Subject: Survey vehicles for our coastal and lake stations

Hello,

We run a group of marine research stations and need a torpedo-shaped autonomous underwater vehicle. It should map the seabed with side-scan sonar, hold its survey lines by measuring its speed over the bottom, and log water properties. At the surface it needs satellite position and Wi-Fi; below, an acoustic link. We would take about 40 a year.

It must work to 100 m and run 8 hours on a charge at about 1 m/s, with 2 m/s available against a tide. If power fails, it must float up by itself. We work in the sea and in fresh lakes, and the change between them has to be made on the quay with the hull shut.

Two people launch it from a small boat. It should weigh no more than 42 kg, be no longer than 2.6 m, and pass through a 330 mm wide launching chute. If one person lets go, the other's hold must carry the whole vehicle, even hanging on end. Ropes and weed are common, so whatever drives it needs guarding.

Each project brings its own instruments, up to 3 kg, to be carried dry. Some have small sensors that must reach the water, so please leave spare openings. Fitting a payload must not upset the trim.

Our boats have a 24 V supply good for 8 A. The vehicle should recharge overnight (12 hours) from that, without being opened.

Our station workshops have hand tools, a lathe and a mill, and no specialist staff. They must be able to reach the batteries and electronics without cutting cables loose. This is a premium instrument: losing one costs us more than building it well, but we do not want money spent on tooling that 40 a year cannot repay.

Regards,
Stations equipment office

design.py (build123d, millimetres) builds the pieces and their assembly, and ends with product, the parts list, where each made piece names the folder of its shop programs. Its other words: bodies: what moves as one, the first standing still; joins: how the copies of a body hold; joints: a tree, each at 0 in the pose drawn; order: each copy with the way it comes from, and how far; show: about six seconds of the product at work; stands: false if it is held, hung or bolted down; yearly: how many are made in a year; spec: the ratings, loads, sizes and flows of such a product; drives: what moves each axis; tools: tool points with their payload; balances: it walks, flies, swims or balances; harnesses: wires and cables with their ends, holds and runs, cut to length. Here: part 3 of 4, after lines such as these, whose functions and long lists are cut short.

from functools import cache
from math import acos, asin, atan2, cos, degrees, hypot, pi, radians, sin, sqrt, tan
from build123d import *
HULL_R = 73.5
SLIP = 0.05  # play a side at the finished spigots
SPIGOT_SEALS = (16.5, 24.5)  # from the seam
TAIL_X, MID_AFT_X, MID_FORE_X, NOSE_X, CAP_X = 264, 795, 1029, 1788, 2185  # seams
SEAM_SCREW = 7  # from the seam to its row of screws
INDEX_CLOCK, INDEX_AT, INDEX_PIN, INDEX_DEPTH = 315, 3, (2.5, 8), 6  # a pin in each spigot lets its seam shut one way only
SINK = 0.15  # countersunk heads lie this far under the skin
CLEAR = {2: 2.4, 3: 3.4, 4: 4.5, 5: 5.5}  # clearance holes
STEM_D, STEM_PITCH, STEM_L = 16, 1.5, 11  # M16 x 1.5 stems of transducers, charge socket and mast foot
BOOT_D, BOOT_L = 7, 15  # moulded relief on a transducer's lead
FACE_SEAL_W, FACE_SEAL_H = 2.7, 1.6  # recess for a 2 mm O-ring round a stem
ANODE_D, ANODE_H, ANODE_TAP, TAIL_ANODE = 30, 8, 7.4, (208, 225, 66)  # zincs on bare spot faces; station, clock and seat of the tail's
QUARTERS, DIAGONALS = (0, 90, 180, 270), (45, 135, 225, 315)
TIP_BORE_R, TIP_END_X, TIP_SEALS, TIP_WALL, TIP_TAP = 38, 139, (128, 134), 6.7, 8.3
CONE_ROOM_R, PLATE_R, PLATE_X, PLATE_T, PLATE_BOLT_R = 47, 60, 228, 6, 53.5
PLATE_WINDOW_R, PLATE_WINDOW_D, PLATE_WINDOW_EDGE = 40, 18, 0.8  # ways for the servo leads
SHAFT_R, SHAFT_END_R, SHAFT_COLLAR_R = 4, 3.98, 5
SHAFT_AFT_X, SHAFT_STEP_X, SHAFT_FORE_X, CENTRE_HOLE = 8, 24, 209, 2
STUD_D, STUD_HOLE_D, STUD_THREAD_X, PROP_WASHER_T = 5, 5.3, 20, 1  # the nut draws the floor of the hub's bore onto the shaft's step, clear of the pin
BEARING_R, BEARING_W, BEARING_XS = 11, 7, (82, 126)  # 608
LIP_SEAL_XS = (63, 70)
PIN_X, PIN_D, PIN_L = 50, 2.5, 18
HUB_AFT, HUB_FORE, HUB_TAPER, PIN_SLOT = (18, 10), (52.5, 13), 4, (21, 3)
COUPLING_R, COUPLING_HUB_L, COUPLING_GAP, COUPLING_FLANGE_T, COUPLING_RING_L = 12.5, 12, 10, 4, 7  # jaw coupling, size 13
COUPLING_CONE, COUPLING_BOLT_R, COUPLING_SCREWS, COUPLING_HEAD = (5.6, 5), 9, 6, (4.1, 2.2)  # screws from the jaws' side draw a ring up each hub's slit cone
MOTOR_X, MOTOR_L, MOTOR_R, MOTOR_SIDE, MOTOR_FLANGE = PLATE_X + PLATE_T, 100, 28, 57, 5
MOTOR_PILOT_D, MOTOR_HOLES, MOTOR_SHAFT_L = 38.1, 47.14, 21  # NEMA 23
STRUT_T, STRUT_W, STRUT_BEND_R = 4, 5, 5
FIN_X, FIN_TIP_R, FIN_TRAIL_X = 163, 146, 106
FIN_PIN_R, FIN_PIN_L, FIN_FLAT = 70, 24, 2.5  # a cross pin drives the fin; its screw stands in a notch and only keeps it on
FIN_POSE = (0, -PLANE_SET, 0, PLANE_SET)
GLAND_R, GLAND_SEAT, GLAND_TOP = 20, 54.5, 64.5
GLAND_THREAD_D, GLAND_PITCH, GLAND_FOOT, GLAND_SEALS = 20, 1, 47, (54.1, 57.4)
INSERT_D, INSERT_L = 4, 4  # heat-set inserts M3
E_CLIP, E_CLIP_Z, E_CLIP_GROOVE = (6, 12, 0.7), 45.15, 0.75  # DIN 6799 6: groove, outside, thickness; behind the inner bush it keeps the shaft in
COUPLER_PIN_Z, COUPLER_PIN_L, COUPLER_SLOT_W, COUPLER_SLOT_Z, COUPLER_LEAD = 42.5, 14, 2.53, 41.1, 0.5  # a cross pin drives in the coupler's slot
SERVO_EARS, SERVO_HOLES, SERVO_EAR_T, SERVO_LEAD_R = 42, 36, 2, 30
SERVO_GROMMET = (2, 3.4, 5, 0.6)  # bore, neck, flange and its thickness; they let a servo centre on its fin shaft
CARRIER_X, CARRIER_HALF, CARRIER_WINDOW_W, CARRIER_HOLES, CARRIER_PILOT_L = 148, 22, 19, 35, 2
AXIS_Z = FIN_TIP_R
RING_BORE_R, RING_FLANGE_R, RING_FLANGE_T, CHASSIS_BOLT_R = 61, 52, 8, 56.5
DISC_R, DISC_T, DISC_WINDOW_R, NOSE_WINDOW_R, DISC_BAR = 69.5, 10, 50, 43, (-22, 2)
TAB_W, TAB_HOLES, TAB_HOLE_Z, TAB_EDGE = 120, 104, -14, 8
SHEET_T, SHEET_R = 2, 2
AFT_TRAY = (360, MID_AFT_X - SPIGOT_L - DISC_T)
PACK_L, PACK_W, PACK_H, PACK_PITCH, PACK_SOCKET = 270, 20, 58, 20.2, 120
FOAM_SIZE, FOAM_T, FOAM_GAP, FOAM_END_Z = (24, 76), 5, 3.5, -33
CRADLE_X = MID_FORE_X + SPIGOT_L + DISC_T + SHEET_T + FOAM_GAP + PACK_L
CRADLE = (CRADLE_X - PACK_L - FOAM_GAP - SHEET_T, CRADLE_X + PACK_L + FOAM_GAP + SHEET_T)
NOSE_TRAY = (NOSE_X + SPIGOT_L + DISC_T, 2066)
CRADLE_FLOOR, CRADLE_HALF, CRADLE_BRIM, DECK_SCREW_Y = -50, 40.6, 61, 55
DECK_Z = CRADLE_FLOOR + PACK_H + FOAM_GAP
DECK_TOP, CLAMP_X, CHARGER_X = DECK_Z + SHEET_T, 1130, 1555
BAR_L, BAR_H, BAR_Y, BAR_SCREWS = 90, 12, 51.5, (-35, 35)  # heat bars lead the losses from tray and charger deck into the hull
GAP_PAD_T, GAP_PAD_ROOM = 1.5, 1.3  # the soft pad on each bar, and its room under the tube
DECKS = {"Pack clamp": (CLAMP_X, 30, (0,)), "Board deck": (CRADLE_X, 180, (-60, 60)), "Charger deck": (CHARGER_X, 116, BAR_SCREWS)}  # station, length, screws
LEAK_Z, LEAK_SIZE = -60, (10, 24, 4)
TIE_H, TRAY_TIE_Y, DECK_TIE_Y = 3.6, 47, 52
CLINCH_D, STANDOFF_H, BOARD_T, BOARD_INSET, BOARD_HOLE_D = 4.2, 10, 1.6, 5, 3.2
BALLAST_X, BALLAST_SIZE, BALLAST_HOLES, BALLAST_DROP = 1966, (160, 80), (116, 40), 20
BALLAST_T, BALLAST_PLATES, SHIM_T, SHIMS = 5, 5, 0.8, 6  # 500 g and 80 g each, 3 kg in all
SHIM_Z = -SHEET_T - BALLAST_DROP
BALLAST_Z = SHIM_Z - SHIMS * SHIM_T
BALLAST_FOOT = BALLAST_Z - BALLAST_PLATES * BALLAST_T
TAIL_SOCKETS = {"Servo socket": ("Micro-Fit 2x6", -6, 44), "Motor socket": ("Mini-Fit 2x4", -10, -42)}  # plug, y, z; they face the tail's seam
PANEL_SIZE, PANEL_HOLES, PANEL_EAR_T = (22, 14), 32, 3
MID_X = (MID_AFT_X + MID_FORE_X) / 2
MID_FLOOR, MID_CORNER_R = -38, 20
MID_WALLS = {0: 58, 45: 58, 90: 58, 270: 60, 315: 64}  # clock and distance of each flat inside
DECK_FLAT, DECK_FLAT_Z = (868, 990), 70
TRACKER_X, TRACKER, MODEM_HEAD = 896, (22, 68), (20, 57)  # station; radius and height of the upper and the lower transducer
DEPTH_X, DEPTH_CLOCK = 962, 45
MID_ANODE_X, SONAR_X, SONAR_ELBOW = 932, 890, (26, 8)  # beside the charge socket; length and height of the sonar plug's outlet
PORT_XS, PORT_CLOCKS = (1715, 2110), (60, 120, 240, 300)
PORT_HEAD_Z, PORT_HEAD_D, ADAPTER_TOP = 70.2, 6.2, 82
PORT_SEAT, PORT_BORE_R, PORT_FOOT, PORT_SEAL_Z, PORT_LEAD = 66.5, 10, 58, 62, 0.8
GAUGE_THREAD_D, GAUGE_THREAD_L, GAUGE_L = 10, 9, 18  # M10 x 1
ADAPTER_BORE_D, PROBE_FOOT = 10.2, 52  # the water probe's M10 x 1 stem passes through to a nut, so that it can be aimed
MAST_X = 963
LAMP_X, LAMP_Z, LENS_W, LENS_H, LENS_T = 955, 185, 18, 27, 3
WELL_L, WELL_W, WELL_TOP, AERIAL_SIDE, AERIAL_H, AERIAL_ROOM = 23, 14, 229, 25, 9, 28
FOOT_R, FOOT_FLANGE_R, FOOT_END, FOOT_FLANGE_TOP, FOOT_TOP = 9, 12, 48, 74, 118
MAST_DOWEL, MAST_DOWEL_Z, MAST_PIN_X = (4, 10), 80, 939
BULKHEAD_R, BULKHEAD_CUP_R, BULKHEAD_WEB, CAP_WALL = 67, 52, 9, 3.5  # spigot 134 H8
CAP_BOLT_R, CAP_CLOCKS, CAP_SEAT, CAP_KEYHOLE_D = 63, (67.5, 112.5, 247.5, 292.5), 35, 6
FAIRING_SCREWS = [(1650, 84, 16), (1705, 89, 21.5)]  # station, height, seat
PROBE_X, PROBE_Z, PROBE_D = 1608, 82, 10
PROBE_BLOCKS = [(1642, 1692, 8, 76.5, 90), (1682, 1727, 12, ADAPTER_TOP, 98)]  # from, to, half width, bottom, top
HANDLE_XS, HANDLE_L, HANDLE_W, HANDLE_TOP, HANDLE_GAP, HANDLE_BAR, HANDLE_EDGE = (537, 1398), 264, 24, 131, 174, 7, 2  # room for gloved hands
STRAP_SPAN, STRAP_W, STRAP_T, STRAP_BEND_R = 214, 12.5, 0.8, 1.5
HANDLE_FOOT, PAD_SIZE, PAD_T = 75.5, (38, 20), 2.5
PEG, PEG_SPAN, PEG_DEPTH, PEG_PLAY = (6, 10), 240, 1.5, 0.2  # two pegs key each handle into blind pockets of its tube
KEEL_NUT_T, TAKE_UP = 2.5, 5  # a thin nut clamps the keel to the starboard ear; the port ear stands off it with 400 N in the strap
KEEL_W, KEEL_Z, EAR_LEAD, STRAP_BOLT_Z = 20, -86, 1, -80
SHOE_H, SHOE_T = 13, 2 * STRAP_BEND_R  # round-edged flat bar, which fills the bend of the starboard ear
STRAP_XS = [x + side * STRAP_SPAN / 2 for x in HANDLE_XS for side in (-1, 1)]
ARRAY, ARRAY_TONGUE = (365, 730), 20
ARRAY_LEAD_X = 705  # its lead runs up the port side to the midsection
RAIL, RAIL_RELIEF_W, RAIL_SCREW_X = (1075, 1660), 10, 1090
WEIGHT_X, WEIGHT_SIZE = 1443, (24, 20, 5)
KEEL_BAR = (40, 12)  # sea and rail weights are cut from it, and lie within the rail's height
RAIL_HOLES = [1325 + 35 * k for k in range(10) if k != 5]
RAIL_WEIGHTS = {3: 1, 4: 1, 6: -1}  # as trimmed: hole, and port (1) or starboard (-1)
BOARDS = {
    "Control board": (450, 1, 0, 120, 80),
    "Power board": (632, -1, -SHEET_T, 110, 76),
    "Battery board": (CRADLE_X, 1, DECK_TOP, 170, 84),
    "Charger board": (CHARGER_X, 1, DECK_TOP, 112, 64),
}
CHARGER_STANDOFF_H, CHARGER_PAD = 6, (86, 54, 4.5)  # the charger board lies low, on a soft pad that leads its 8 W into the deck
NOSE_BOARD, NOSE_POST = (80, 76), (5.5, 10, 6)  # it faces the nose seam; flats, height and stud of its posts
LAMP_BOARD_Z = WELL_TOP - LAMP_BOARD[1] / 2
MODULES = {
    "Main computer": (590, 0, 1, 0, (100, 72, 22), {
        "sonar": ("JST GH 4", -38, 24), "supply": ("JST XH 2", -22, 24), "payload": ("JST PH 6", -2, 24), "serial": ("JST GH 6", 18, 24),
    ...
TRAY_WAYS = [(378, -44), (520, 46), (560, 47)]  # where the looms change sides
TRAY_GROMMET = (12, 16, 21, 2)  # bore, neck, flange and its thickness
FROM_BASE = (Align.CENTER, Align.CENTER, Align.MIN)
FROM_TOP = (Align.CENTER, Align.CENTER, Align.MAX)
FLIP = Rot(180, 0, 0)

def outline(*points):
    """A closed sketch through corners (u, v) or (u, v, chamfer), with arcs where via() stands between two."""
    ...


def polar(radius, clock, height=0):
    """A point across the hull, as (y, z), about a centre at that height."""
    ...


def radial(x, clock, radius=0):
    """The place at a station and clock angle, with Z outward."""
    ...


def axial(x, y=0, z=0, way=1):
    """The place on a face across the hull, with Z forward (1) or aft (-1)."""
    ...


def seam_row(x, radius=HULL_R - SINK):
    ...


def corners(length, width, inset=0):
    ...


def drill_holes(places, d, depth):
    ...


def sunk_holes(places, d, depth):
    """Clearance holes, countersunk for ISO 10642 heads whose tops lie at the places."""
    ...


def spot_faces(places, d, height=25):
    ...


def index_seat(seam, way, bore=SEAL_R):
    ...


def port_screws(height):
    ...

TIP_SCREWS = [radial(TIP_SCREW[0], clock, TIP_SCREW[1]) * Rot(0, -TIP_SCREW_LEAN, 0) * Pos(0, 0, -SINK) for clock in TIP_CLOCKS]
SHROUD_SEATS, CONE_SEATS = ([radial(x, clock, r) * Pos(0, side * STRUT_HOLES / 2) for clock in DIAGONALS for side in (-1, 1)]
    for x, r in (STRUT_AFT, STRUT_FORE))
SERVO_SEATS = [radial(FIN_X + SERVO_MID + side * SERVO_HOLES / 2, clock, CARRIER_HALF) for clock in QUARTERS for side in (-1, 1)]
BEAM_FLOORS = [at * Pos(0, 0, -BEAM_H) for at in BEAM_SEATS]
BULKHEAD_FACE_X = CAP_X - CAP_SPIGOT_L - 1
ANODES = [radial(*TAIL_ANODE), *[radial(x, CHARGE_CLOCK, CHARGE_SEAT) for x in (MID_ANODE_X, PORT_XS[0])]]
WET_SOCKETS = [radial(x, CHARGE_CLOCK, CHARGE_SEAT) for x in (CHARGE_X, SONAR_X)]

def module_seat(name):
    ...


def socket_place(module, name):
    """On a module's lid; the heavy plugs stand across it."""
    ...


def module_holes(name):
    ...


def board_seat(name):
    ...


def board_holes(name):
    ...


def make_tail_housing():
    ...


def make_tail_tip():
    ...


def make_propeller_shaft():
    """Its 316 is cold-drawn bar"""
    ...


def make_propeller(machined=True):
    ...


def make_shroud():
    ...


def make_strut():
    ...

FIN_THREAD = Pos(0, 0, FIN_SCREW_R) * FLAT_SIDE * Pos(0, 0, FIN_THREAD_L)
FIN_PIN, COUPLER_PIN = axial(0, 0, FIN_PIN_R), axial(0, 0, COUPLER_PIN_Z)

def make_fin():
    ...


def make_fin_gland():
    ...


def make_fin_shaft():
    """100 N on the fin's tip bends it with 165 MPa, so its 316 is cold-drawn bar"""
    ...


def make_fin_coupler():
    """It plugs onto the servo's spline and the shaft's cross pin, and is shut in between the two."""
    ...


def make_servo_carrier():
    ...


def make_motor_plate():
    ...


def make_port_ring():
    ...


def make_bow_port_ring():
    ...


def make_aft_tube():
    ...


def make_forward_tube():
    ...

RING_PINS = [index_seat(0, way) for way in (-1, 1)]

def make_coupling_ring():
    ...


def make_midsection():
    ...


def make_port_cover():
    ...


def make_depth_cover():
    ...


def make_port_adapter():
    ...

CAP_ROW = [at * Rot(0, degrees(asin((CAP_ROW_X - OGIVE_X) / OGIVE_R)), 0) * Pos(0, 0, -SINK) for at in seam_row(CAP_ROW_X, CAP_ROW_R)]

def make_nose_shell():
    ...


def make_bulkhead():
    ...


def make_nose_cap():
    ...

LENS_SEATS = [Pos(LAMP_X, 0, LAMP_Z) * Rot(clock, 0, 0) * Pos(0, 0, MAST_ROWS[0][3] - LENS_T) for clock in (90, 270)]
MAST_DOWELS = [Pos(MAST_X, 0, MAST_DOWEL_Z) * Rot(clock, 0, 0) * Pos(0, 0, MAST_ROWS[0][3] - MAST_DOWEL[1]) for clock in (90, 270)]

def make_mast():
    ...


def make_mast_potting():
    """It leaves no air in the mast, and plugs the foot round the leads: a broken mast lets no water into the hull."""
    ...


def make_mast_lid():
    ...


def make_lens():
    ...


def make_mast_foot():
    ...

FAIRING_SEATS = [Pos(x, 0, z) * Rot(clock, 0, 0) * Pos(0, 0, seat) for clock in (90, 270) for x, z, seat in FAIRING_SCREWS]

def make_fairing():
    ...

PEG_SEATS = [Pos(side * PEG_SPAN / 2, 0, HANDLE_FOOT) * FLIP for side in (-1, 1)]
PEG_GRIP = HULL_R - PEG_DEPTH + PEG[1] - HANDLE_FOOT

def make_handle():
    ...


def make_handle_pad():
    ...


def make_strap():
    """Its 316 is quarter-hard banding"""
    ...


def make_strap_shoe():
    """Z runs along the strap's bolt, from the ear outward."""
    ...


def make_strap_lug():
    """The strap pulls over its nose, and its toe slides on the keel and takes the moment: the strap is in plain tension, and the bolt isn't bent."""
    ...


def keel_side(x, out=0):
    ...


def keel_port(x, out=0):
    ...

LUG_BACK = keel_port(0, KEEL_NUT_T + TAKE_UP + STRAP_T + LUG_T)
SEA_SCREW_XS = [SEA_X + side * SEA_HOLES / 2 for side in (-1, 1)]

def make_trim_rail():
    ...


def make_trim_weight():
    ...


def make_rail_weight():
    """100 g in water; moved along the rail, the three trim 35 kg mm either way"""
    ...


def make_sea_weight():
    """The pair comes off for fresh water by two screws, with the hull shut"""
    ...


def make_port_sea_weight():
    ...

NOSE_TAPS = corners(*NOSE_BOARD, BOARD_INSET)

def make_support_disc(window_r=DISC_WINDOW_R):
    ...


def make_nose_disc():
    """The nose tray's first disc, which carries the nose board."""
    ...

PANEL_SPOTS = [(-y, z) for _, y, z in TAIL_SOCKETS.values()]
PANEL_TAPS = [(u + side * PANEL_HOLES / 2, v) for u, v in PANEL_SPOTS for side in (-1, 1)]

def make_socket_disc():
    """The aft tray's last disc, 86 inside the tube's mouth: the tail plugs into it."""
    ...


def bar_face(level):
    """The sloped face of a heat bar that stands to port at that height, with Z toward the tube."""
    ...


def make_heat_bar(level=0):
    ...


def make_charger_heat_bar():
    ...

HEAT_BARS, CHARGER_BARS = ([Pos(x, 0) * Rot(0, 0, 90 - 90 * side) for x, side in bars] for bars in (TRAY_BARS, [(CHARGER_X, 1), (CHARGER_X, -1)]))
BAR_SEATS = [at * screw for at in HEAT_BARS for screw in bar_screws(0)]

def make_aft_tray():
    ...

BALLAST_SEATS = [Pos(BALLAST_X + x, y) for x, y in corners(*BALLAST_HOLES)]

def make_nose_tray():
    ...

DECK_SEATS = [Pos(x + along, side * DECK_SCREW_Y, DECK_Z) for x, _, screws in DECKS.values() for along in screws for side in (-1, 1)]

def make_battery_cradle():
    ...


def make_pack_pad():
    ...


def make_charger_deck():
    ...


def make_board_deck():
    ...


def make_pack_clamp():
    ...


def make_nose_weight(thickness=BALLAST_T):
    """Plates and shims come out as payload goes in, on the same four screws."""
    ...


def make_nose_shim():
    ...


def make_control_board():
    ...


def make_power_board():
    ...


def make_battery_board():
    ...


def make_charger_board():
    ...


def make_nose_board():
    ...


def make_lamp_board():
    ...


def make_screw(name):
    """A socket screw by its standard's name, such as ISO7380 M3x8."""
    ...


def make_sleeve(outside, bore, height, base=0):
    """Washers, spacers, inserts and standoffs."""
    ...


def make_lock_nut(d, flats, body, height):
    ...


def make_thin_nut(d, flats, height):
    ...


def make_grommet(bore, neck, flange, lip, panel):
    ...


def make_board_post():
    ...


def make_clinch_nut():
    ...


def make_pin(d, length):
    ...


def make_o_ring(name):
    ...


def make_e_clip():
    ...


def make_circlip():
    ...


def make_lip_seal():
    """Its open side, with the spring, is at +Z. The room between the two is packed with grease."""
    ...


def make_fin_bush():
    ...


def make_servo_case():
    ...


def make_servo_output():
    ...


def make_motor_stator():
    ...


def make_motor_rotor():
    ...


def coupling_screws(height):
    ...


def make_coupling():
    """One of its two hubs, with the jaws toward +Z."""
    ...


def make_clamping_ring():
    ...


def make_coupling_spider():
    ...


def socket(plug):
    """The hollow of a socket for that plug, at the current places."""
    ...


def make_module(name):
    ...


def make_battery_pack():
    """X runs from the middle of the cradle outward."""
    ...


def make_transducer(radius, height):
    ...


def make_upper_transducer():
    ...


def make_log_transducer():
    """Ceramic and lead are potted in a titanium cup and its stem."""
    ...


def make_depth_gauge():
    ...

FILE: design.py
def make_charge_socket():
    """With its dummy plug and locking sleeve."""
    with BuildPart() as connector:
        Cylinder(12.5, 2, align=FROM_BASE)
        with BuildSketch():
            RegularPolygon(10.5, 6, major_radius=False)
        extrude(amount=8)
        Cylinder(9, 22, align=FROM_BASE)
        fillet(connector.edges().sort_by(Axis.Z)[-1], 3)
        Cylinder(STEM_D / 2, STEM_L, align=FROM_TOP)
    return connector.part


def make_sonar_socket():
    """With the array's elbow plug, which swivels under its locking sleeve."""
    length, height = SONAR_ELBOW
    with BuildPart() as connector:
        Cylinder(12.5, 2, align=FROM_BASE)
        Cylinder(9, 14, align=FROM_BASE)
        fillet(connector.edges().sort_by(Axis.Z)[-1], 1.5)
        with Locations(axial(0, 0, height, -1)):
            Cylinder(BOOT_D / 2, length, align=FROM_BASE)
        Cylinder(STEM_D / 2, STEM_L + 1, align=FROM_TOP)
    return connector.part


def make_tail_socket(name):
    with BuildPart() as body:
        with BuildSketch():
            RectangleRounded(PANEL_HOLES + 8, PANEL_SIZE[1], 2.5)
            with GridLocations(PANEL_HOLES, 0, 2, 1):
                Circle(CLEAR[3] / 2, mode=Mode.SUBTRACT)
        extrude(amount=PANEL_EAR_T)
        with BuildSketch():
            RectangleRounded(*PANEL_SIZE, 2.5)
        extrude(amount=-DISC_T)
        with Locations((0, 0, PANEL_EAR_T)):
            socket(TAIL_SOCKETS[name][0])
    return body.part


def make_relief_valve():
    """It lets out the gas of a failed pack; the vacuum pump goes onto the same port."""
    with BuildPart() as valve:
        Cylinder(9, 3, align=FROM_BASE)
        with BuildSketch():
            RegularPolygon(7.5, 6, major_radius=False)
        extrude(amount=8)
        Cylinder(7, 20, align=FROM_BASE)
        Cylinder(GAUGE_THREAD_D / 2, GAUGE_THREAD_L, align=FROM_TOP)
        drill_holes([Pos(0, 0, 20), Pos(0, 0, -GAUGE_THREAD_L) * FLIP], 6, 10)  # either side of its poppet
    return valve.part


def make_anode():
    with BuildPart() as anode:
        Cylinder(ANODE_D / 2, ANODE_H, align=FROM_BASE)
        fillet(anode.edges().sort_by(Axis.Z)[-1], 5)
        sunk_holes([Pos(0, 0, ANODE_H - SINK)], 4, ANODE_H)
    return anode.part


def make_gap_pad(size=(BAR_L, BAR_H, GAP_PAD_T)):
    with BuildPart() as pad:
        Box(*size, align=FROM_BASE)
    return pad.part


def make_water_probe():
    with BuildPart() as probe:
        for aft, fore, half, bottom, top in PROBE_BLOCKS:
            with Locations(((aft + fore) / 2, 0, bottom)):
                Box(fore - aft, 2 * half, top - bottom, align=FROM_BASE)
        with Locations(axial(PROBE_X, 0, PROBE_Z)):
            Cylinder(PROBE_D / 2, 40, align=FROM_BASE)
            Cylinder(PROBE_D / 2 - 1.5, 15, align=FROM_BASE, mode=Mode.SUBTRACT)  # the cell
        with Locations((PORT_XS[0], 0, ADAPTER_TOP)):
            Cylinder(STEM_D / 2 - SLIP, FACE_SEAL_H - 0.2, align=FROM_TOP)  # backs the face seal
            Cylinder(GAUGE_THREAD_D / 2, ADAPTER_TOP - PROBE_FOOT, align=FROM_TOP)
        with Locations(*[(x, 0, z) for x, z, _ in FAIRING_SCREWS]):
            Cylinder(1.5, 30, rotation=(90, 0, 0), mode=Mode.SUBTRACT)
    return probe.part


ARRAY_BOOT = Pos(ARRAY_LEAD_X, KEEL_W / 2, STRAP_BOLT_Z) * Rot(0, 0, 40) * axial(BOOT_L)


def make_sonar_array():
    aft, fore = ARRAY
    with BuildPart() as array:
        side = outline((aft - ARRAY_TONGUE, -70), (aft - ARRAY_TONGUE, -76), (aft, -80), (aft, KEEL_Z, 1), (fore, KEEL_Z, 1), (fore, -80),
            (fore + ARRAY_TONGUE, -76), (fore + ARRAY_TONGUE, -70))
        extrude(Plane.XZ * side, KEEL_W / 2, both=True)
        spot_faces([axial(TAIL_X)], 2 * HULL_R, MID_AFT_X)
        with Locations(ARRAY_BOOT):
            Cylinder(BOOT_D / 2, BOOT_L + BOOT_D, align=FROM_TOP)
        drill_holes([keel_side(x) for x in STRAP_XS[:2]], CLEAR[5], KEEL_W)
    return array.part


def make_aerial():
    with BuildPart() as aerial:
        with BuildSketch():
            RectangleRounded(AERIAL_ROOM + 3, AERIAL_ROOM - 1, 5)
        extrude(amount=AERIAL_H / 2)
        with BuildSketch():
            RectangleRounded(AERIAL_SIDE, AERIAL_SIDE, 3)  # the ceramic patch
        extrude(amount=AERIAL_H)
    return aerial.part


def make_leak_probe():
    with BuildPart() as probe:
        Box(*LEAK_SIZE, align=FROM_BASE)
        with Locations(*[(3, side * 8, LEAK_SIZE[2]) for side in (-1, 1)]):
            Box(4, 3, 0.6, mode=Mode.SUBTRACT)  # its two electrodes
        Hole(CLEAR[4] / 2)
    return probe.part


def make_tie_mount():
    with BuildPart() as mount:
        Box(12.5, 12.5, 1.2, align=FROM_BASE)
        Box(8, 5, TIE_H, align=FROM_BASE)
        with Locations((0, 0, 1.2)):
            Box(3.4, 5, 1.4, align=FROM_BASE, mode=Mode.SUBTRACT)
    return mount.part


# Where each copy sits, about the hull's axis

def lifted(places, height):
    return [at * Pos(0, 0, height) for at in places]


def hull_seals(seam, way):
    return [axial(seam + way * s) for s in SPIGOT_SEALS]

def on_wall(x, clock):
    return ("Midsection", radial(x, clock, MID_WALLS[clock]) * FLIP)


def disc_place(x, way=1):
    return Plane((x, 0, 0), x_dir=(0, way, 0), z_dir=(way, 0, 0)).location


HUBS = [axial(SHAFT_FORE_X), axial(SHAFT_FORE_X + COUPLING_GAP) * FLIP]
FINS = [radial(FIN_X, clock) for clock in QUARTERS]
FINS_SET = [at * Rot(0, 0, angle) for at, angle in zip(FINS, FIN_POSE)]
COVERS = [radial(x, clock) for x in PORT_XS for clock in PORT_CLOCKS]
ADAPTERS = [radial(PORT_XS[0], clock) for clock in (0, 180)]
PORTS = [*COVERS, *ADAPTERS, radial(DEPTH_X, DEPTH_CLOCK)]
STEMS = [radial(TRACKER_X, 0, DECK_FLAT_Z), radial(MAST_X, 0, DECK_FLAT_Z), *WET_SOCKETS, *lifted(ADAPTERS, ADAPTER_TOP)]
RINGS = [Pos(MID_AFT_X, 0, 0) * Rot(0, 180, 0), Pos(MID_FORE_X, 0, 0), Pos(NOSE_X, 0, 0)]
SEAM_ROWS = [TAIL_X + SEAM_SCREW, *[x + way * SEAM_SCREW for x in (MID_AFT_X, MID_FORE_X, NOSE_X) for way in (-1, 1)]]
CHASSIS = [(AFT_TRAY[1], AFT_TRAY[0], -1), (*CRADLE, 1), (*NOSE_TRAY, 1)]  # its end at the ring, its free end, the way from one to the other
DISCS = [at for ring, free, way in CHASSIS for at in (disc_place(ring - way * DISC_T, way), disc_place(free, way))]
BOARD_POSTS = [at for name in BOARDS for at in board_holes(name)]
BOARD_LIFTS = {name: (CHARGER_STANDOFF_H if name == "Charger board" else STANDOFF_H) - SHEET_T for name in BOARDS}
NOSE_FACE = disc_place(NOSE_TRAY[0] - DISC_T, -1)
NOSE_POSTS = [NOSE_FACE * Pos(*p) for p in NOSE_TAPS]
RAIL_SEATS = [(keel_port if side > 0 else keel_side)(RAIL_HOLES[hole]) for hole, side in RAIL_WEIGHTS.items()]
# The rings dam each bay, and water runs to the end that it weighs down.
LEAKS = [axial(x, 0, LEAK_Z, way) for x, way in ((AFT_TRAY[0], 1), (CRADLE[0], 1), (CRADLE[1], -1), (NOSE_TRAY[0], 1), (NOSE_TRAY[1] + DISC_T, 1))]
LEAK_LEAD = Pos(0, -LEAK_SIZE[1] / 2, LEAK_SIZE[2] / 2) * Rot(90, 0, 0)
PADS = [("Battery cradle", axial(CRADLE[0] + SHEET_T, 0, FOAM_END_Z)), ("Battery cradle", axial(CRADLE[1] - SHEET_T, 0, FOAM_END_Z, -1)),
        *[(deck, Pos(DECKS[deck][0] + along, 0, DECK_Z) * FLIP)
            for deck, along in (("Pack clamp", 0), ("Board deck", -35), ("Board deck", 35), ("Charger deck", 0))]]
BAY_TIES = {f"bay {k}": CRADLE_X + along for k, along in enumerate((-215, -75, 215, 75), 1)}
TIES = {  # tie mounts: what each is stuck to, and where
    "bus 1": ("Pack clamp", Pos(CLAMP_X, -14, DECK_TOP)), "bus 2": on_wall(988, 90), "bus 3": on_wall(840, 90),
    "monitor 1": ("Battery cradle", Pos(1225, -DECK_TIE_Y, DECK_Z)),
    "mast 1": on_wall(900, 45), "mast 2": on_wall(835, 45), "mast 3": ("Aft tray", Pos(700, -TRAY_TIE_Y, 0)), "mast 4": ("Aft tray", Pos(560, -TRAY_TIE_Y, 0)),
    "spine 1": ("Aft tray", Pos(705, TRAY_TIE_Y, 0)), "spine 2": on_wall(840, 315), "spine 3": on_wall(955, 315),
    "spine 4": ("Pack clamp", Pos(CLAMP_X, 42, DECK_TOP)), "spine 5": ("Battery cradle", Pos(1240, DECK_TIE_Y, DECK_Z)),
    "spine 6": ("Board deck", Pos(CRADLE_X + 30, DECK_TIE_Y, DECK_TOP)),
    "spine 7": ("Charger deck", Pos(CHARGER_X - 35, 42, DECK_TOP)), "spine 8": ("Charger deck", Pos(CHARGER_X + 30, 42, DECK_TOP)),
    "nose 1": ("Nose tray", Pos(1880, TRAY_TIE_Y, 0)), "nose 2": ("Nose tray", Pos(1970, TRAY_TIE_Y, 0)), "feed 1": ("Aft tray", Pos(630, 43.5, 0)),
    "log 1": ("Midsection", Pos(840, -12, MID_FLOOR)), "log 2": ("Midsection", Pos(840, 12, MID_FLOOR)), "probe 1": ("Nose tray", Pos(1872, -TRAY_TIE_Y, 0)),
    **{f"leak {k}": ("Nose tray", Pos(x, -TRAY_TIE_Y, -SHEET_T) * FLIP) for k, x in enumerate((1885, 2020), 1)},
    **{f"sonar {k}": ("Aft tray", Pos(*p, -SHEET_T) * FLIP) for k, p in enumerate(((515, 26), (635, TRAY_TIE_Y), (705, TRAY_TIE_Y)), 1)},
    **{name: ("Battery cradle", Pos(0, 0, -20) * radial(x, 90, CRADLE_HALF + SHEET_T)) for name, x in BAY_TIES.items()},
}
HERE = [Location()]

PLACES = {
    "Shroud insert": SHROUD_SEATS,
    "Strut": [radial(0, clock) for clock in DIAGONALS],
    "Shroud screw": lifted(SHROUD_SEATS, STRUT_T),
    "Strut screw": lifted(CONE_SEATS, STRUT_T),
    "Tip seal": [axial(x) for x in TIP_SEALS],
    "Tip screw": TIP_SCREWS,
    "Bearing outer ring": [axial(x) for x in BEARING_XS],
    "Bearing inner ring": [axial(x) for x in BEARING_XS],
    "Lip seal": [axial(x + BEARING_W, way=-1) for x in LIP_SEAL_XS],
    "Circlip": [axial(BEARING_XS[1] + BEARING_W), axial(LIP_SEAL_XS[0], way=-1)],
    "Drive pin": [radial(PIN_X, 0, -PIN_L / 2)],
    "Propeller washer": [axial(HUB_AFT[0], way=-1)],
    "Propeller nut": [axial(HUB_AFT[0] - PROP_WASHER_T, way=-1)],
    "Coupling": HUBS,
    "Clamping ring": HUBS,
    "Coupling spider": lifted(HUBS[:1], COUPLING_GAP / 2),
    "Coupling screw": [at * screw for at in HUBS for screw in coupling_screws(-COUPLING_HEAD[1])],
    "Motor screw": [axial(MOTOR_X + MOTOR_FLANGE, *p) for p in corners(MOTOR_HOLES, MOTOR_HOLES)],
    "Carrier screw": [axial(MOTOR_X - SINK, *p) for p in corners(CARRIER_HOLES, CARRIER_HOLES)],
    "Plate screw": [axial(MOTOR_X, *polar(PLATE_BOLT_R, clock)) for clock in DIAGONALS],
    "Servo case": FINS,
    "Servo output": FINS_SET,
    "Servo grommet": lifted(SERVO_SEATS, SERVO_GROMMET[3] + SERVO_EAR_T),
    "Servo screw": lifted(SERVO_SEATS, 2 * SERVO_GROMMET[3] + SERVO_EAR_T - 0.2),
    "Fin gland": FINS,
    "Gland seal": lifted(FINS, GLAND_SEAT - FACE_SEAL_H / 2),
    "Fin bush": [at * end for at in FINS for end in (Pos(0, 0, GLAND_TOP), Pos(0, 0, GLAND_FOOT) * FLIP)],
    "Fin seal": [at * Pos(0, 0, z) for at in FINS for z in GLAND_SEALS],
    "Fin shaft": FINS_SET,
    "Fin coupler": FINS_SET,
    "Coupler pin": [at * COUPLER_PIN * Pos(0, 0, -COUPLER_PIN_L / 2) for at in FINS_SET],
    "Shaft clip": lifted(FINS_SET, E_CLIP_Z),
    "Top fin": FINS_SET[:1],
    "Fin": FINS_SET[1:],
    "Fin pin": [at * FIN_PIN * Pos(0, 0, -FIN_PIN_L / 2) for at in FINS_SET],
    "Fin insert": [at * FIN_THREAD for at in FINS_SET],
    "Fin screw": [at * FIN_THREAD for at in FINS_SET],
    "Coupling ring": RINGS,
    "Index pin": lifted([*[ring * pin for ring in RINGS for pin in RING_PINS], index_seat(TAIL_X, 1), index_seat(CAP_X, -1, BULKHEAD_R)], -INDEX_DEPTH),
    "Hull seal": [*[at for x in (MID_AFT_X, MID_FORE_X, NOSE_X) for way in (-1, 1) for at in hull_seals(x, way)], *hull_seals(TAIL_X, 1)],
    "Hull screw": [at for x in SEAM_ROWS for at in seam_row(x)] + CAP_ROW,
    "Port cover": COVERS,
    "Port adapter": ADAPTERS,
    "Depth cover": PORTS[-1:],
    "Port seal": lifted(PORTS, PORT_SEAL_Z),
    "Port screw": [at * screw for at in PORTS for screw in port_screws(PORT_HEAD_Z)],
    "Depth gauge": lifted(PORTS[-1:], PORT_FOOT),
    "Gauge seal": lifted(PORTS[-1:], PORT_FOOT + FACE_SEAL_H / 2),
    "Probe nut": [ADAPTERS[0] * Pos(0, 0, PORT_FOOT) * FLIP],
    "Stem seal": lifted(STEMS, -FACE_SEAL_H / 2),
    "Upper transducer": STEMS[:1],
    "Charge socket": STEMS[2:3],
    "Sonar socket": STEMS[3:4],
    "Lower transducer": STEMS[5:],
    "Log transducer": BEAM_FLOORS,
    "Log seal": lifted(BEAM_FLOORS, -FACE_SEAL_H / 2),
    "Mast foot": [radial(MAST_X, 0)],
    "Mast nut": [on_wall(MAST_X, 0)[1]],
    "Mast pin": [radial(MAST_PIN_X, 0, DECK_FLAT_Z - 5)],
    "Mast dowel": MAST_DOWELS,
    "Lens": LENS_SEATS,
    "Lamp board": [Pos(LAMP_X, BOARD_T / 2, LAMP_BOARD_Z) * Rot(90, 0, 0)],
    "Aerial": [Pos(LAMP_X - 2, 0, WELL_TOP)],
    "Bulkhead seal": hull_seals(CAP_X, -1),
    "Relief valve": [axial(BULKHEAD_FACE_X)],
    "Valve seal": [axial(BULKHEAD_FACE_X - FACE_SEAL_H / 2)],
    "Anode": ANODES,
    "Anode screw": lifted(ANODES, ANODE_H - SINK),
    "Cap screw": [axial(CAP_X + CAP_SEAT, *polar(CAP_BOLT_R, clock)) for clock in CAP_CLOCKS],
    "Fairing screw": FAIRING_SEATS,
    "Handle": [Pos(x, 0, 0) for x in HANDLE_XS],
    "Handle peg": [Pos(x, 0, 0) * at for x in HANDLE_XS for at in lifted(PEG_SEATS, -PEG_GRIP)],
    "Handle pad": [Pos(x, 0, HANDLE_FOOT) * FLIP for x in STRAP_XS],
    "Strap": [Pos(x, 0, 0) for x in STRAP_XS],
    "Strap shoe": [keel_side(x, STRAP_T) for x in STRAP_XS],
    "Strap lug": [Pos(x, 0, 0) for x in STRAP_XS],
    "Strap bolt": [keel_side(x, STRAP_T + SHOE_T) for x in STRAP_XS],
    "Keel nut": [keel_port(x) for x in STRAP_XS],
    "Strap nut": [Pos(x, 0, 0) * LUG_BACK for x in STRAP_XS],
    "Tether screw": [keel_side(RAIL_SCREW_X)],
    "Trim weight": [radial(WEIGHT_X, 180, -KEEL_Z)],
    "Weight screw": [radial(WEIGHT_X, 180, WEIGHT_SIZE[2] - SINK - KEEL_Z)],
    "Support disc": [DISCS[k] for k in (0, 2, 3, 5)],
    "Nose disc": DISCS[4:5],
    "Socket disc": DISCS[1:2],
    **{name: [DISCS[1] * Pos(*p, DISC_T)] for name, p in zip(TAIL_SOCKETS, PANEL_SPOTS)},
    "Socket screw": [DISCS[1] * Pos(*p, DISC_T + PANEL_EAR_T) for p in PANEL_TAPS],
    "Disc screw": [axial(ring, *polar(CHASSIS_BOLT_R, clock), way) for ring, _, way in CHASSIS for clock in DIAGONALS],
    "Tray screw": [axial(x + out * SHEET_T, side * TAB_HOLES / 2, TAB_HOLE_Z, out) for ring, free, way in CHASSIS for x, out in ((ring, way), (free, -way))
        for side in (-1, 1)],
    "Pack pad": [at for _, at in PADS],
    "Battery pack": [Pos(CRADLE_X, (k - 1.5) * PACK_PITCH, CRADLE_FLOOR) * Rot(0, 0, turn) for turn in (180, 0) for k in range(4)],
    "Clinch nut": [at * Pos(0, 0, -SHEET_T) * FLIP for at in DECK_SEATS + BAR_SEATS],
    "Deck screw": lifted(DECK_SEATS[:-4], SHEET_T),
    "Heat bar": HEAT_BARS,
    "Charger heat bar": CHARGER_BARS,
    "Gap pad": [at * bar_face(level) for bars, level in ((HEAT_BARS, 0), (CHARGER_BARS, DECK_TOP)) for at in bars],
    "Bar screw": lifted(BAR_SEATS + lifted(DECK_SEATS[-4:], SHEET_T), BAR_H),
    "Standoff": lifted(BOARD_POSTS[:-4], -SHEET_T),
    "Charger standoff": lifted(BOARD_POSTS[-4:], -SHEET_T),
    "Charger pad": [board_seat("Charger board")],
    "Board post": NOSE_POSTS,
    "Board screw": [*[at for name, lift in BOARD_LIFTS.items() for at in lifted(board_holes(name), lift + BOARD_T)], *lifted(NOSE_POSTS, NOSE_POST[1] + BOARD_T)],
    **{name: lifted([board_seat(name)], lift) for name, lift in BOARD_LIFTS.items()},
    "Nose board": lifted([NOSE_FACE], NOSE_POST[1]),
    **{name: [module_seat(name)] for name in MODULES},
    "Module screw": [at * Pos(0, 0, -SHEET_T) * FLIP for name in MODULES for at in module_holes(name)],
    "Nose shim": [Pos(BALLAST_X, 0, BALLAST_Z + k * SHIM_T) for k in range(SHIMS)],
    "Nose weight": [Pos(BALLAST_X, 0, BALLAST_FOOT + k * BALLAST_T) for k in range(BALLAST_PLATES)],
    "Weight spacer": lifted(BALLAST_SEATS, SHIM_Z),
    "Nose weight screw": [at * FLIP for at in lifted(BALLAST_SEATS, BALLAST_FOOT)],
    "Nose weight nut": BALLAST_SEATS,
    "Rail weight": RAIL_SEATS,
    "Rail screw": lifted(RAIL_SEATS, KEEL_BAR[0]),
    "Sea weight screw": [keel_port(x, KEEL_BAR[0]) for x in SEA_SCREW_XS],
    "Tray grommet": [Pos(*p) for p in TRAY_WAYS],
    "Leak probe": LEAKS,
    "Probe screw": lifted(LEAKS, LEAK_SIZE[2]),
    "Tie mount": [at for _, at in TIES.values()],
}

# O-rings go in greased, and screws into metal threads with medium threadlocker.
# Hull, tip and anode screws take zinc paste instead: their threads and countersinks are left bare, and bond every shell to the anodes.
STANDARD_PARTS = {
    "Hull screw": "ISO10642 M3x8", "Tip screw": "ISO10642 M3x14", "Carrier screw": "ISO10642 M3x12", "Weight screw": "ISO10642 M4x12",
    "Anode screw": "ISO10642 M4x14",
    "Port screw": "ISO7380 M3x8", "Strut screw": "ISO7380 M3x10", "Shroud screw": "ISO7380 M3x8", "Fairing screw": "ISO7380 M3x14",
    "Tether screw": "ISO7380 M3x8", "Socket screw": "ISO7380 M3x12", "Bar screw": "ISO7380 M3x20",
    "Deck screw": "ISO7380 M3x6", "Board screw": "ISO7380 M3x6", "Module screw": "ISO7380 M3x8",
    "Tray screw": "ISO7380 M4x10", "Probe screw": "ISO7380 M4x12", "Strap bolt": "ISO7380 M5x50",
    "Servo screw": "ISO4762 M2x8", "Cap screw": "ISO4762 M3x40", "Motor screw": "ISO4762 M4x10", "Plate screw": "ISO4762 M4x14", "Disc screw": "ISO4762 M4x16",
    "Rail screw": "ISO4762 M4x50", "Nose weight screw": "ISO4762 M5x60", "Sea weight screw": "ISO4762 M5x70",
    "Fin screw": "ISO4026 M3x8", "Coupling screw": "ISO4762 M2x8", "Shaft clip": "DIN6799 6",
    "Propeller nut": "ISO7040 M5", "Strap nut": "ISO7040 M5", "Nose weight nut": "ISO7040 M5", "Propeller washer": "ISO7089 M5",
    "Keel nut": "ISO4035 M5", "Probe nut": "ISO4035 M10x1", "Mast nut": "ISO4035 M16x1.5",
    "Drive pin": "ISO2338 2.5x18", "Fin pin": "ISO2338 2.5x24", "Index pin": "ISO2338 2.5x8", "Mast pin": "ISO2338 3x10", "Mast dowel": "ISO2338 4x10",
    "Handle peg": "ISO2338 6x10", "Coupler pin": "ISO2338 2.5x14",
    "Shroud insert": "INSERT M3x4", "Fin insert": "INSERT M3x4", "Clinch nut": "CLINCH M3", "Standoff": "STANDOFF M3x10", "Charger standoff": "STANDOFF M3x6",
    "Bearing outer ring": "BEARING 608", "Bearing inner ring": "BEARING 608",  # sealed, C3, of 440C and not 316
    "Hull seal": "ORING 134x3.5", "Bulkhead seal": "ORING 128x3.5", "Tip seal": "ORING 72x2.5", "Gland seal": "ORING 20x2", "Port seal": "ORING 16.5x2",
    "Stem seal": "ORING 16x2", "Valve seal": "ORING 10x2", "Gauge seal": "ORING 10x2", "Log seal": "ORING 10x2", "Fin seal": "ORING 8x1.5",
}


def placed(name, piece=None):
    """All copies of a piece; screws and O-rings are made from their standard's name."""
    if piece is None:
        piece = (make_o_ring if name.endswith("seal") else make_screw)(STANDARD_PARTS[name])
    return [Pos(0, 0, AXIS_Z) * at * piece for at in PLACES.get(name, HERE)]


if __name__ == "__main__":
    fin, insert = make_fin(), make_sleeve(INSERT_D, 3, INSERT_L, -INSERT_L)
    assembly = Compound(children=[
        *placed("Midsection", make_midsection()),  # Midsection
        *placed("Aft tube", make_aft_tube()),  # Aft tube
        *placed("Forward tube", make_forward_tube()),  # Forward tube
        *placed("Nose shell", make_nose_shell()),  # Nose shell
        *placed("Port ring", make_port_ring()),  # Port ring
        *placed("Bow port ring", make_bow_port_ring()),  # Bow port ring
        *placed("Nose cap", make_nose_cap()),  # Nose cap
        *placed("Bulkhead", make_bulkhead()),  # Bulkhead
        *placed("Coupling ring", make_coupling_ring()),  # Coupling ring
        *placed("Tail housing", make_tail_housing()),  # Tail housing
        *placed("Tail tip", make_tail_tip()),  # Tail tip
        *placed("Shroud", make_shroud()),  # Shroud
        *placed("Strut", make_strut()),  # Strut
        *placed("Propeller", make_propeller()),  # Propeller
        *placed("Propeller shaft", make_propeller_shaft()),  # Propeller shaft
        *placed("Motor plate", make_motor_plate()),  # Motor plate
        *placed("Servo carrier", make_servo_carrier()),  # Servo carrier
        *placed("Top fin", fin),  # Top fin
        *placed("Fin", fin),  # Fin
        *placed("Fin gland", make_fin_gland()),  # Fin gland
        *placed("Fin shaft", make_fin_shaft()),  # Fin shaft
        *placed("Fin coupler", make_fin_coupler()),  # Fin coupler
        *placed("Port cover", make_port_cover()),  # Port cover
        *placed("Depth cover", make_depth_cover()),  # Depth cover
        *placed("Port adapter", make_port_adapter()),  # Port adapter
        *placed("Mast", make_mast()),  # Mast
        *placed("Mast lid", make_mast_lid()),  # Mast lid
        *placed("Mast foot", make_mast_foot()),  # Mast foot
        *placed("Lens", make_lens()),  # Lens
        *placed("Fairing", make_fairing()),  # Fairing
        *placed("Handle", make_handle()),  # Handle
        *placed("Handle pad", make_handle_pad()),  # Handle pad
        *placed("Strap", make_strap()),  # Strap
        *placed("Strap shoe", make_strap_shoe()),  # Strap shoe
        *placed("Strap lug", make_strap_lug()),  # Strap lug
        *placed("Trim rail", make_trim_rail()),  # Trim rail
        *placed("Trim weight", make_trim_weight()),  # Trim weight
        *placed("Support disc", make_support_disc()),  # Support disc
        *placed("Socket disc", make_socket_disc()),  # Socket disc
        *placed("Nose disc", make_nose_disc()),  # Nose disc
        *placed("Aft tray", make_aft_tray()),  # Aft tray
        *placed("Nose tray", make_nose_tray()),  # Nose tray
        *placed("Battery cradle", make_battery_cradle()),  # Battery cradle
        *placed("Pack pad", make_pack_pad()),  # Pack pad
        *placed("Charger deck", make_charger_deck()),  # Charger deck
        *placed("Board deck", make_board_deck()),  # Board deck
        *placed("Pack clamp", make_pack_clamp()),  # Pack clamp
        *placed("Heat bar", make_heat_bar()),  # Heat bar
        *placed("Charger heat bar", make_charger_heat_bar()),  # Charger heat bar
        *placed("Nose weight", make_nose_weight()),  # Nose weight
        *placed("Nose shim", make_nose_shim()),  # Nose shim
        *placed("Sea weight", make_sea_weight()),  # Sea weight
        *placed("Port sea weight", make_port_sea_weight()),  # Port sea weight
        *placed("Rail weight", make_rail_weight()),  # Rail weight
        *placed("Control board", make_control_board()),  # Control board
        *placed("Power board", make_power_board()),  # Power board
        *placed("Battery board", make_battery_board()),  # Battery board
        *placed("Charger board", make_charger_board()),  # Charger board
        *placed("Nose board", make_nose_board()),  # Nose board
        *placed("Lamp board", make_lamp_board()),  # Lamp board
        *placed("Motor stator", make_motor_stator()),  # Motor stator
        *placed("Motor rotor", make_motor_rotor()),  # Motor rotor
        *placed("Coupling", make_coupling()),  # Coupling
        *placed("Clamping ring", make_clamping_ring()),  # Clamping ring
        *placed("Coupling spider", make_coupling_spider()),  # Coupling spider
        *placed("Lip seal", make_lip_seal()),  # Lip seal
        *placed("Circlip", make_circlip()),  # Circlip
        *placed("Servo case", make_servo_case()),  # Servo case
        *placed("Servo output", make_servo_output()),  # Servo output
        *placed("Fin bush", make_fin_bush()),  # Fin bush
        *placed("Battery pack", make_battery_pack()),  # Battery pack
        *placed("Log transducer", make_log_transducer()),  # Log transducer
        *placed("Depth gauge", make_depth_gauge()),  # Depth gauge
        *placed("Charge socket", make_charge_socket()),  # Charge socket
        *placed("Sonar socket", make_sonar_socket()),  # Sonar socket
        *placed("Servo socket", make_tail_socket("Servo socket")),  # Servo socket
        *placed("Motor socket", make_tail_socket("Motor socket")),  # Motor socket
        *placed("Relief valve", make_relief_valve()),  # Relief valve
        *placed("Gap pad", make_gap_pad()),  # Gap pad
        *placed("Charger pad", make_gap_pad(CHARGER_PAD)),  # Charger pad
        *placed("Water probe", make_water_probe()),  # Water probe
        *placed("Sonar array", make_sonar_array()),  # Sonar array
        *placed("Aerial", make_aerial()),  # Aerial
        *placed("Leak probe", make_leak_probe()),  # Leak probe
        *placed("Tie mount", make_tie_mount()),  # Tie mount
        *placed("Tray grommet", make_grommet(*TRAY_GROMMET, SHEET_T)),  # Tray grommet
        *placed("Servo grommet", make_grommet(*SERVO_GROMMET, SERVO_EAR_T)),  # Servo grommet
        *placed("Main computer", make_module("Main computer")),  # Main computer
        *placed("Log electronics", make_module("Log electronics")),  # Log electronics
        *placed("Motor drive", make_module("Motor drive")),  # Motor drive
        *placed("Sonar electronics", make_module("Sonar electronics")),  # Sonar electronics
        *placed("Drive converter", make_module("Drive converter")),  # Drive converter
        *placed("Acoustic modem", make_module("Acoustic modem")),  # Acoustic modem
        *placed("Payload computer", make_module("Payload computer")),  # Payload computer
        *placed("Compass", make_module("Compass")),  # Compass
        *placed("Upper transducer", make_upper_transducer()),  # Upper transducer
        *placed("Lower transducer", make_transducer(*MODEM_HEAD)),  # Lower transducer
        *placed("Mast potting", make_mast_potting()),  # Mast potting
        *placed("Anode", make_anode()),  # Anode
        *placed("Bearing outer ring", make_sleeve(2 * BEARING_R, 12.7, BEARING_W)),  # Bearing outer ring
        *placed("Bearing inner ring", make_sleeve(12.5, 2 * SHAFT_R, BEARING_W)),  # Bearing inner ring
        *placed("Shaft clip", make_e_clip()),  # Shaft clip
        *placed("Coupler pin", make_pin(PIN_D, COUPLER_PIN_L)),  # Coupler pin
        *placed("Drive pin", make_pin(PIN_D, PIN_L)),  # Drive pin
        *placed("Mast pin", make_pin(3, 10)),  # Mast pin
        *placed("Mast dowel", make_pin(*MAST_DOWEL)),  # Mast dowel
        *placed("Fin pin", make_pin(PIN_D, FIN_PIN_L)),  # Fin pin
        *placed("Index pin", make_pin(*INDEX_PIN)),  # Index pin
        *placed("Handle peg", make_pin(*PEG)),  # Handle peg
        *placed("Propeller washer", make_sleeve(10, STUD_HOLE_D, PROP_WASHER_T)),  # Propeller washer
        *placed("Propeller nut", make_lock_nut(5, 8, 4.7, 6.2)),  # Propeller nut
        *placed("Strap nut", make_lock_nut(5, 8, 4.7, 6.2)),  # Strap nut
        *placed("Nose weight nut", make_lock_nut(5, 8, 4.7, 6.2)),  # Nose weight nut
        *placed("Keel nut", make_thin_nut(5, 8, KEEL_NUT_T)),  # Keel nut
        *placed("Probe nut", make_thin_nut(GAUGE_THREAD_D, 16, 5)),  # Probe nut
        *placed("Mast nut", make_thin_nut(STEM_D, 24, 8)),  # Mast nut
        *placed("Shroud insert", insert),  # Shroud insert
        *placed("Fin insert", insert),  # Fin insert
        *placed("Clinch nut", make_clinch_nut()),  # Clinch nut
        *placed("Standoff", make_sleeve(CLINCH_D, 3, STANDOFF_H)),  # Standoff
        *placed("Charger standoff", make_sleeve(CLINCH_D, 3, CHARGER_STANDOFF_H)),  # Charger standoff
        *placed("Board post", make_board_post()),  # Board post
        *placed("Weight spacer", make_sleeve(10, 5.3, BALLAST_DROP)),  # Weight spacer
        *placed("Hull screw"),  # Hull screw
        *placed("Tip screw"),  # Tip screw
        *placed("Carrier screw"),  # Carrier screw
        *placed("Weight screw"),  # Weight screw
        *placed("Port screw"),  # Port screw
        *placed("Strut screw"),  # Strut screw
        *placed("Shroud screw"),  # Shroud screw
        *placed("Fairing screw"),  # Fairing screw
        *placed("Tether screw"),  # Tether screw

        *placed("Deck screw"),  # Deck screw
        *placed("Board screw"),  # Board screw
        *placed("Module screw"),  # Module screw
        *placed("Tray screw"),  # Tray screw
        *placed("Probe screw"),  # Probe screw
        *placed("Strap bolt"),  # Strap bolt
        *placed("Servo screw"),  # Servo screw
        *placed("Cap screw"),  # Cap screw
        *placed("Motor screw"),  # Motor screw
        *placed("Plate screw"),  # Plate screw
        *placed("Disc screw"),  # Disc screw
        *placed("Anode screw"),  # Anode screw
        *placed("Nose weight screw"),  # Nose weight screw
        *placed("Sea weight screw"),  # Sea weight screw
        *placed("Rail screw"),  # Rail screw
        *placed("Socket screw"),  # Socket screw
        *placed("Bar screw"),  # Bar screw
        *placed("Fin screw"),  # Fin screw
        *placed("Coupling screw"),  # Coupling screw
        *placed("Hull seal"),  # Hull seal
        *placed("Bulkhead seal"),  # Bulkhead seal
        *placed("Tip seal"),  # Tip seal
        *placed("Gland seal"),  # Gland seal
        *placed("Port seal"),  # Port seal
        *placed("Stem seal"),  # Stem seal
        *placed("Valve seal"),  # Valve seal
        *placed("Gauge seal"),  # Gauge seal
        *placed("Log seal"),  # Log seal
        *placed("Fin seal"),  # Fin seal
    ])


# Wiring
#
# Rail    Source                                          Volts   Amps, with the packs run down to 12 V
# BAT     8 packs, each by a 5 A fuse and a diode         14.4    22; 26 while the propeller is fouled
# DRIVE   power board, open unless RUN is held low        14.4    19; 23 while it is fouled, fuse 25
# +48V    drive converter                                 48      4.3
# BUS     power board, for all but the drive              14.4    3; 5.5 with every fin stalled, fuse 10
# COMP    from BUS, for the main computer alone           14.4    0.7, fuse 2
# SONAR   from BUS                                        14.4    0.35, fuse 0.75
# LOG     from BUS                                        14.4    0.25, fuse 0.75
# NOSE    from BUS, to the nose board                     14.4    0.75, slow fuse 3
#         PAYLOAD, MODEM, COMPASS and PROBE from there    14.4    0.5, 0.17, 0.03, 0.03; quick fuses 1, 0.75, 0.25, 0.25
# +6V     from BUS, A for the rudders, B the planes       6       3 each
# AUX     from BUS, for control board (+5V) and lamps     14.4    0.1, fuse 1
# +24V    charge socket, to the charger board             24      6.1, fuse 8
# FUSED   charger board, a regulator for each pack        16.8    1 each
#
# Load or sensor            Driver or input           Harness
# motor, Hall sensors       motor drive               Tail, Motor phases, Motor sensors, Drive command
# 4 fin servos              control board J2 to J5    Tail, Servo lead 1 to 4
# aft leak probe            J7                        Aft leak probe
# nose leak probes          J1, by nose, power board  Nose leak probe 1 and 2, Spine, Control supply
# battery bay leak probes   J1, by both other boards  Bay leak probe 1 and 2, Bus, Control supply
# lamps, magnet switch      J8                        Mast
# depth gauge, aerial       J9, main computer         Mast, Aerial
# pack volts, thermistors   battery board             Pack 1 to 8, Bus
# log transducers           log electronics           Log beam 1 to 4
# sonar array               sonar electronics         Sonar array, Sonar lead
# compass, modem            main computer             Spine, Compass link, Modem link
# acoustic transducers      acoustic modem            Spine, Lower transducer, Upper ping, Lower ping
# water probe               payload computer          Water probe, Probe link

PACK_HEADER_X, PACK_HEADER_YS, SERVO_HEADER_YS, BAY_HEADER = 72, (-28, -15, 15, 28), (-8, -24, 24, 8), (21, -37.5)
BUNDLE_R, THIN_R = {"bus": 5, "spine": 4.6, "nose": 2, "probe": 1.7}, 1.5
COIL_R, COIL_CLOCK, COIL_TURN, COIL_XS = 48, 45, 240, (280, 310)  # the tail's service loop, round the motor
NOSE_COIL_R, NOSE_COIL_CLOCK, NOSE_COIL_XS, STEM_LOOP_R = 42, 300, (1655, 1700), 24  # the nose's service loops
HOLDS = {
    "motor tie": ("Motor stator-1", axial(COIL_XS[0], *polar(MOTOR_R + 4.5, COIL_CLOCK))),
    "tail fork": (None, radial(COIL_XS[1], COIL_CLOCK + COIL_TURN, COIL_R) * Rot(90, 0, 0)),
    "tape 1": ("Aft tube-1", radial(765, 228, HULL_R + 2.7) * Rot(0, 0, -40) * axial(0)),
    "tape 2": ("Midsection-1", radial(820, 261, HULL_R + 2.7) * Rot(0, 0, -28) * axial(0)),
}
COLOURS = ["white", "yellow", "green", "blue", "orange", "violet", "grey", "brown", "pink", "white"]
SERIAL, ETHERNET = "GND TX>RX RX>TX", "TX+>RX+ TX->RX- RX+>TX+ RX->TX-"
NOSE_FEED, PAYLOAD_DATA, UPPER_PING, LOWER_PING = "NOSE GND WET", "OUT+ OUT- IN+ IN-", "PING1 RETURN1", "PING2 RETURN2"
COMPASS_DATA, MODEM_DATA, PROBE_DATA = (f"GND TO_{unit} FROM_{unit}" for unit in ("COMPASS", "MODEM", "PROBE"))
CHARGE_NETS = " ".join(f"FUSED{k}" for k in (4, 3, 2, 1, 7, 5, 6, 8)) + " GND GND"
NTC_NETS = " ".join(f"NTC{k}" for k in range(1, 9)) + " +BIAS"  # a tenth core joins the charger's REF to the packs' ground
CONTROL_NETS = "+6V_A +6V_B GND AUX ON RUN SDA SCL GND WET"  # a return for each servo rail
PHASES, HALL, ECHOES = "PHASE_U PHASE_V PHASE_W", "+5V GND HALL_U HALL_V HALL_W", "PORT PORT_RETURN STARBOARD STARBOARD_RETURN"
OPEN, CORE = "@port 11", "Battery board-1"  # the looms are tied in the midsection before its rings go in, and then along the open chassis
NOSE_CORE, NOSE_PLUGGED = "Nose board-1", "@bulkhead"  # the finished nose lies ahead of the tube while its three plugs go in


def spot(x, y, z):
    return [round(v, 2) for v in (x, y, z + AXIS_Z)]


def way_of(axis):
    return [round(v, 4) + 0.0 for v in axis.direction]


def around(x, radius, clock):
    return (x, *polar(radius, clock))


def terminal(copy, place, by="lead", **more):
    """An end that leaves a bought unit along the Z of a place, with its pins along X."""
    return {"on": copy, "by": by, "at": spot(*place.position), "out": way_of(place.z_axis), "row": way_of(place.x_axis), "keyed": "numbered sleeves", **more}


def stem_end(copy, number, along=0, depth=STEM_L):
    return terminal(copy, STEMS[number] * Pos(along, 0, -depth) * FLIP * Rot(0, 0, 90))


def plug(module, name, **more):
    return terminal(f"{module}-1", module_seat(module) * socket_place(module, name), MODULES[module][5][name][0], **more)


def header(board, number, **more):
    return {"board": f"{board} board-1", "ref": f"J{number}", "keyed": "numbered sleeves", **more}


def cores(nets, amps):
    """Net, pin, colour and current of each core; supplies are red, returns black."""
    supplies = ("BAT", "DRIVE", "COMP", "SONAR", "LOG", "NOSE", "PAYLOAD", "MODEM", "PROBE", "FUSED", "PACK", "+")
    return [(net, str(k), "black" if net.endswith("GND") else "red" if net.startswith(supplies) else COLOURS[k - 1],
        amps if net.startswith((*supplies, "GND", "PHASE")) else 0.1)
            for k, net in enumerate(nets.split(), 1)]


def wires(nets, size, amps=0.1, start="a", end="b", skip=0):
    """Skip counts the pins that other wires take first at the far end."""
    return [[net, f"{start}.{pin}", f"{end}.{int(pin) + skip}", f"{size} {colour}", load] for net, pin, colour, load in cores(nets, amps)]


def cable(nets, d, amps=0.1, start="a", end="b", skip=0):
    return [{"kind": f"{len(nets.split())}x0.14 screened twisted-pair cable", "d": d, "from": start, "to": end,
             "cores": [[net, pin, str(int(pin) + skip), colour, load] for net, pin, colour, load in cores(nets, amps)]}]


def hold(name, beside):
    if name in TIES:
        copy, place = f"Tie mount-{list(TIES).index(name) + 1}", TIES[name][1] * axial(0, beside,
            TIE_H + (THIN_R if beside else BUNDLE_R.get(name.split()[0], THIN_R)))
    else:
        copy, place = HOLDS[name]
    early = {"after": OPEN} if name in TIES and TIES[name][0] == "Midsection" else {}
    by = {"by": "tape", "on": copy} if name.startswith("tape") else {"tie": copy} if copy else {}
    return {**by, "at": spot(*place.position), "along": way_of(place.z_axis), **early}


def run(*stops, **more):
    """Ends and holds by name, with free lengths and points between them."""
    return {"via": [spot(*stop) if isinstance(stop, tuple) else stop for stop in stops], **more}


def loom(name, after, ends, runs, conductors, beside=0):
    """Beside moves it across the tie mounts that it shares with another."""
    return {
        "name": name, "after": after, "ends": ends, "runs": runs,
        "holds": {stop: hold(stop, beside) for stop in (*TIES, *HOLDS) if any(stop in way["via"] for way in runs)},
        "wires": [c for c in conductors if isinstance(c, list)], "cables": [c for c in conductors if isinstance(c, dict)],
    }


def lead(name, after, start, end, stops, conductors, beside=0):
    return loom(name, after, {"a": start, "b": end}, [run("a", *stops, "b")], conductors, beside)


def pack_lead(k, pack):
    mouth, crest = pack * Pos(PACK_SOCKET, 0, PACK_H), pack * Pos((PACK_SOCKET + PACK_HEADER_X) / 2 - 5, 0, PACK_H + 42)
    return lead(f"Pack {k}", CORE, terminal(f"Battery pack-{k}", mouth, "JST VH 3"), header("Battery", k), [80, tuple(crest.position)],
        wires(f"PACK{k} NTC{k} GND", "AWG20 silicone", 3.3))


def beam_lead(k, seat):
    x, y, _ = seat.position
    fore, side = x > MID_X, 1 if y > 0 else -1
    rise = [140, (930, y + 3 * side, -11), (880, y, -16)] if fore else [60, (872, y, -25)]
    socket_y = MODULES["Log electronics"][5][f"beam {k}"][2]
    return lead(f"Log beam {k}", CORE, terminal(f"Log transducer-{k}", seat * Pos(0, 0, -GAUGE_THREAD_L) * FLIP), plug("Log electronics", f"beam {k}"),
                [*rise, f"log {1 + (side > 0)}", 160, (790, socket_y, 10), (742, socket_y, 34)], cable("ECHO RETURN", 2), 1.2 * side * (1 if fore else -1))


def aerial_lead(name, along, last):
    x = MAST_X + along
    return lead(f"Aerial {name}", CORE, terminal("Aerial-1", Pos(x, 4, WELL_TOP) * FLIP), plug("Main computer", name, exit=[0.6, -0.8, 0]),
                [266 + along, (x, 2, FOOT_TOP + 6), (x, 2, FOOT_END), (950, -3, 34 - along), "mast 1", 68, "mast 2", 150, (758, -38, 16), "mast 3", last],
                [{"kind": "coax", "d": 1.13, "from": "a", "to": "b"}], 1.4 * along)


def bay_lead(k, way):
    """From a probe at the cradle's aft (-1) or fore (1) end, along its starboard wall and, in a sleeve, up round the brim."""
    end, top = CRADLE_X + way * PACK_L, CRADLE_X + way * BAY_HEADER[0]
    return loom(f"Bay leak probe {k}", CORE, {"a": terminal(f"Leak probe-{k + 1}", LEAKS[k] * LEAK_LEAD), "b": header("Battery", k + 11)}, [
        run("a", 100, (end, -36, -54), (end - 12 * way, -47, -40), f"bay {2 * k - 1}", 142, f"bay {2 * k}"),
        run(f"bay {2 * k}", 118, (top + 12 * way, -65, 2), (top + 6 * way, -63, 20), (top, -46, 38), "b", cover="sleeve")],
        wires("WET GND", "AWG26 PTFE"))


def socket_lead(name, across, up):
    """Leads that leave the back of one of the tail's sockets."""
    return terminal(f"{name}-1", PLACES[name][0] * Pos(across, up, -DISC_T) * FLIP)


def seam_plug(number):
    """Its housing goes on once the lead is threaded through its port."""
    return header("Nose", number, after=NOSE_PLUGGED, fitted_in_place=True)


def stem_loop(side, first_y, last_y):
    """A turn and a quarter, from the upper (1) or lower (-1) port toward the nose board."""
    return [(PORT_XS[0] + STEM_LOOP_R * (1 - cos(k * pi / 2)), first_y + (last_y - first_y) * k / 5, -side * STEM_LOOP_R * sin(k * pi / 2)) for k in range(6)]


def servo_nets(k):
    return f"SERVO{k} +6V_{'BA'[k % 2]} GND"


def servo_run(k, clock):
    """Through the motor plate, and the short way round the motor."""
    turn = (COIL_CLOCK - clock + 180) % 360 - 180
    return run(f"servo {k}", 110 if abs(turn) < 90 else 160,
        *[around(x, PLATE_WINDOW_R, clock + share * turn) for x, share in ((220, 0), (238, 0), (252, 0.35), (260, 0.75))], "motor tie")


SERVOS = range(1, 5)
OVER_PACKS = ["spine 4", 113, "spine 5", 139, "spine 6", 146, "spine 7"]
COIL = [around(COIL_XS[0] + 18 + (COIL_XS[1] - COIL_XS[0] - 18) * k / 6, COIL_R, COIL_CLOCK + COIL_TURN * k / 6) for k in range(1, 6)]
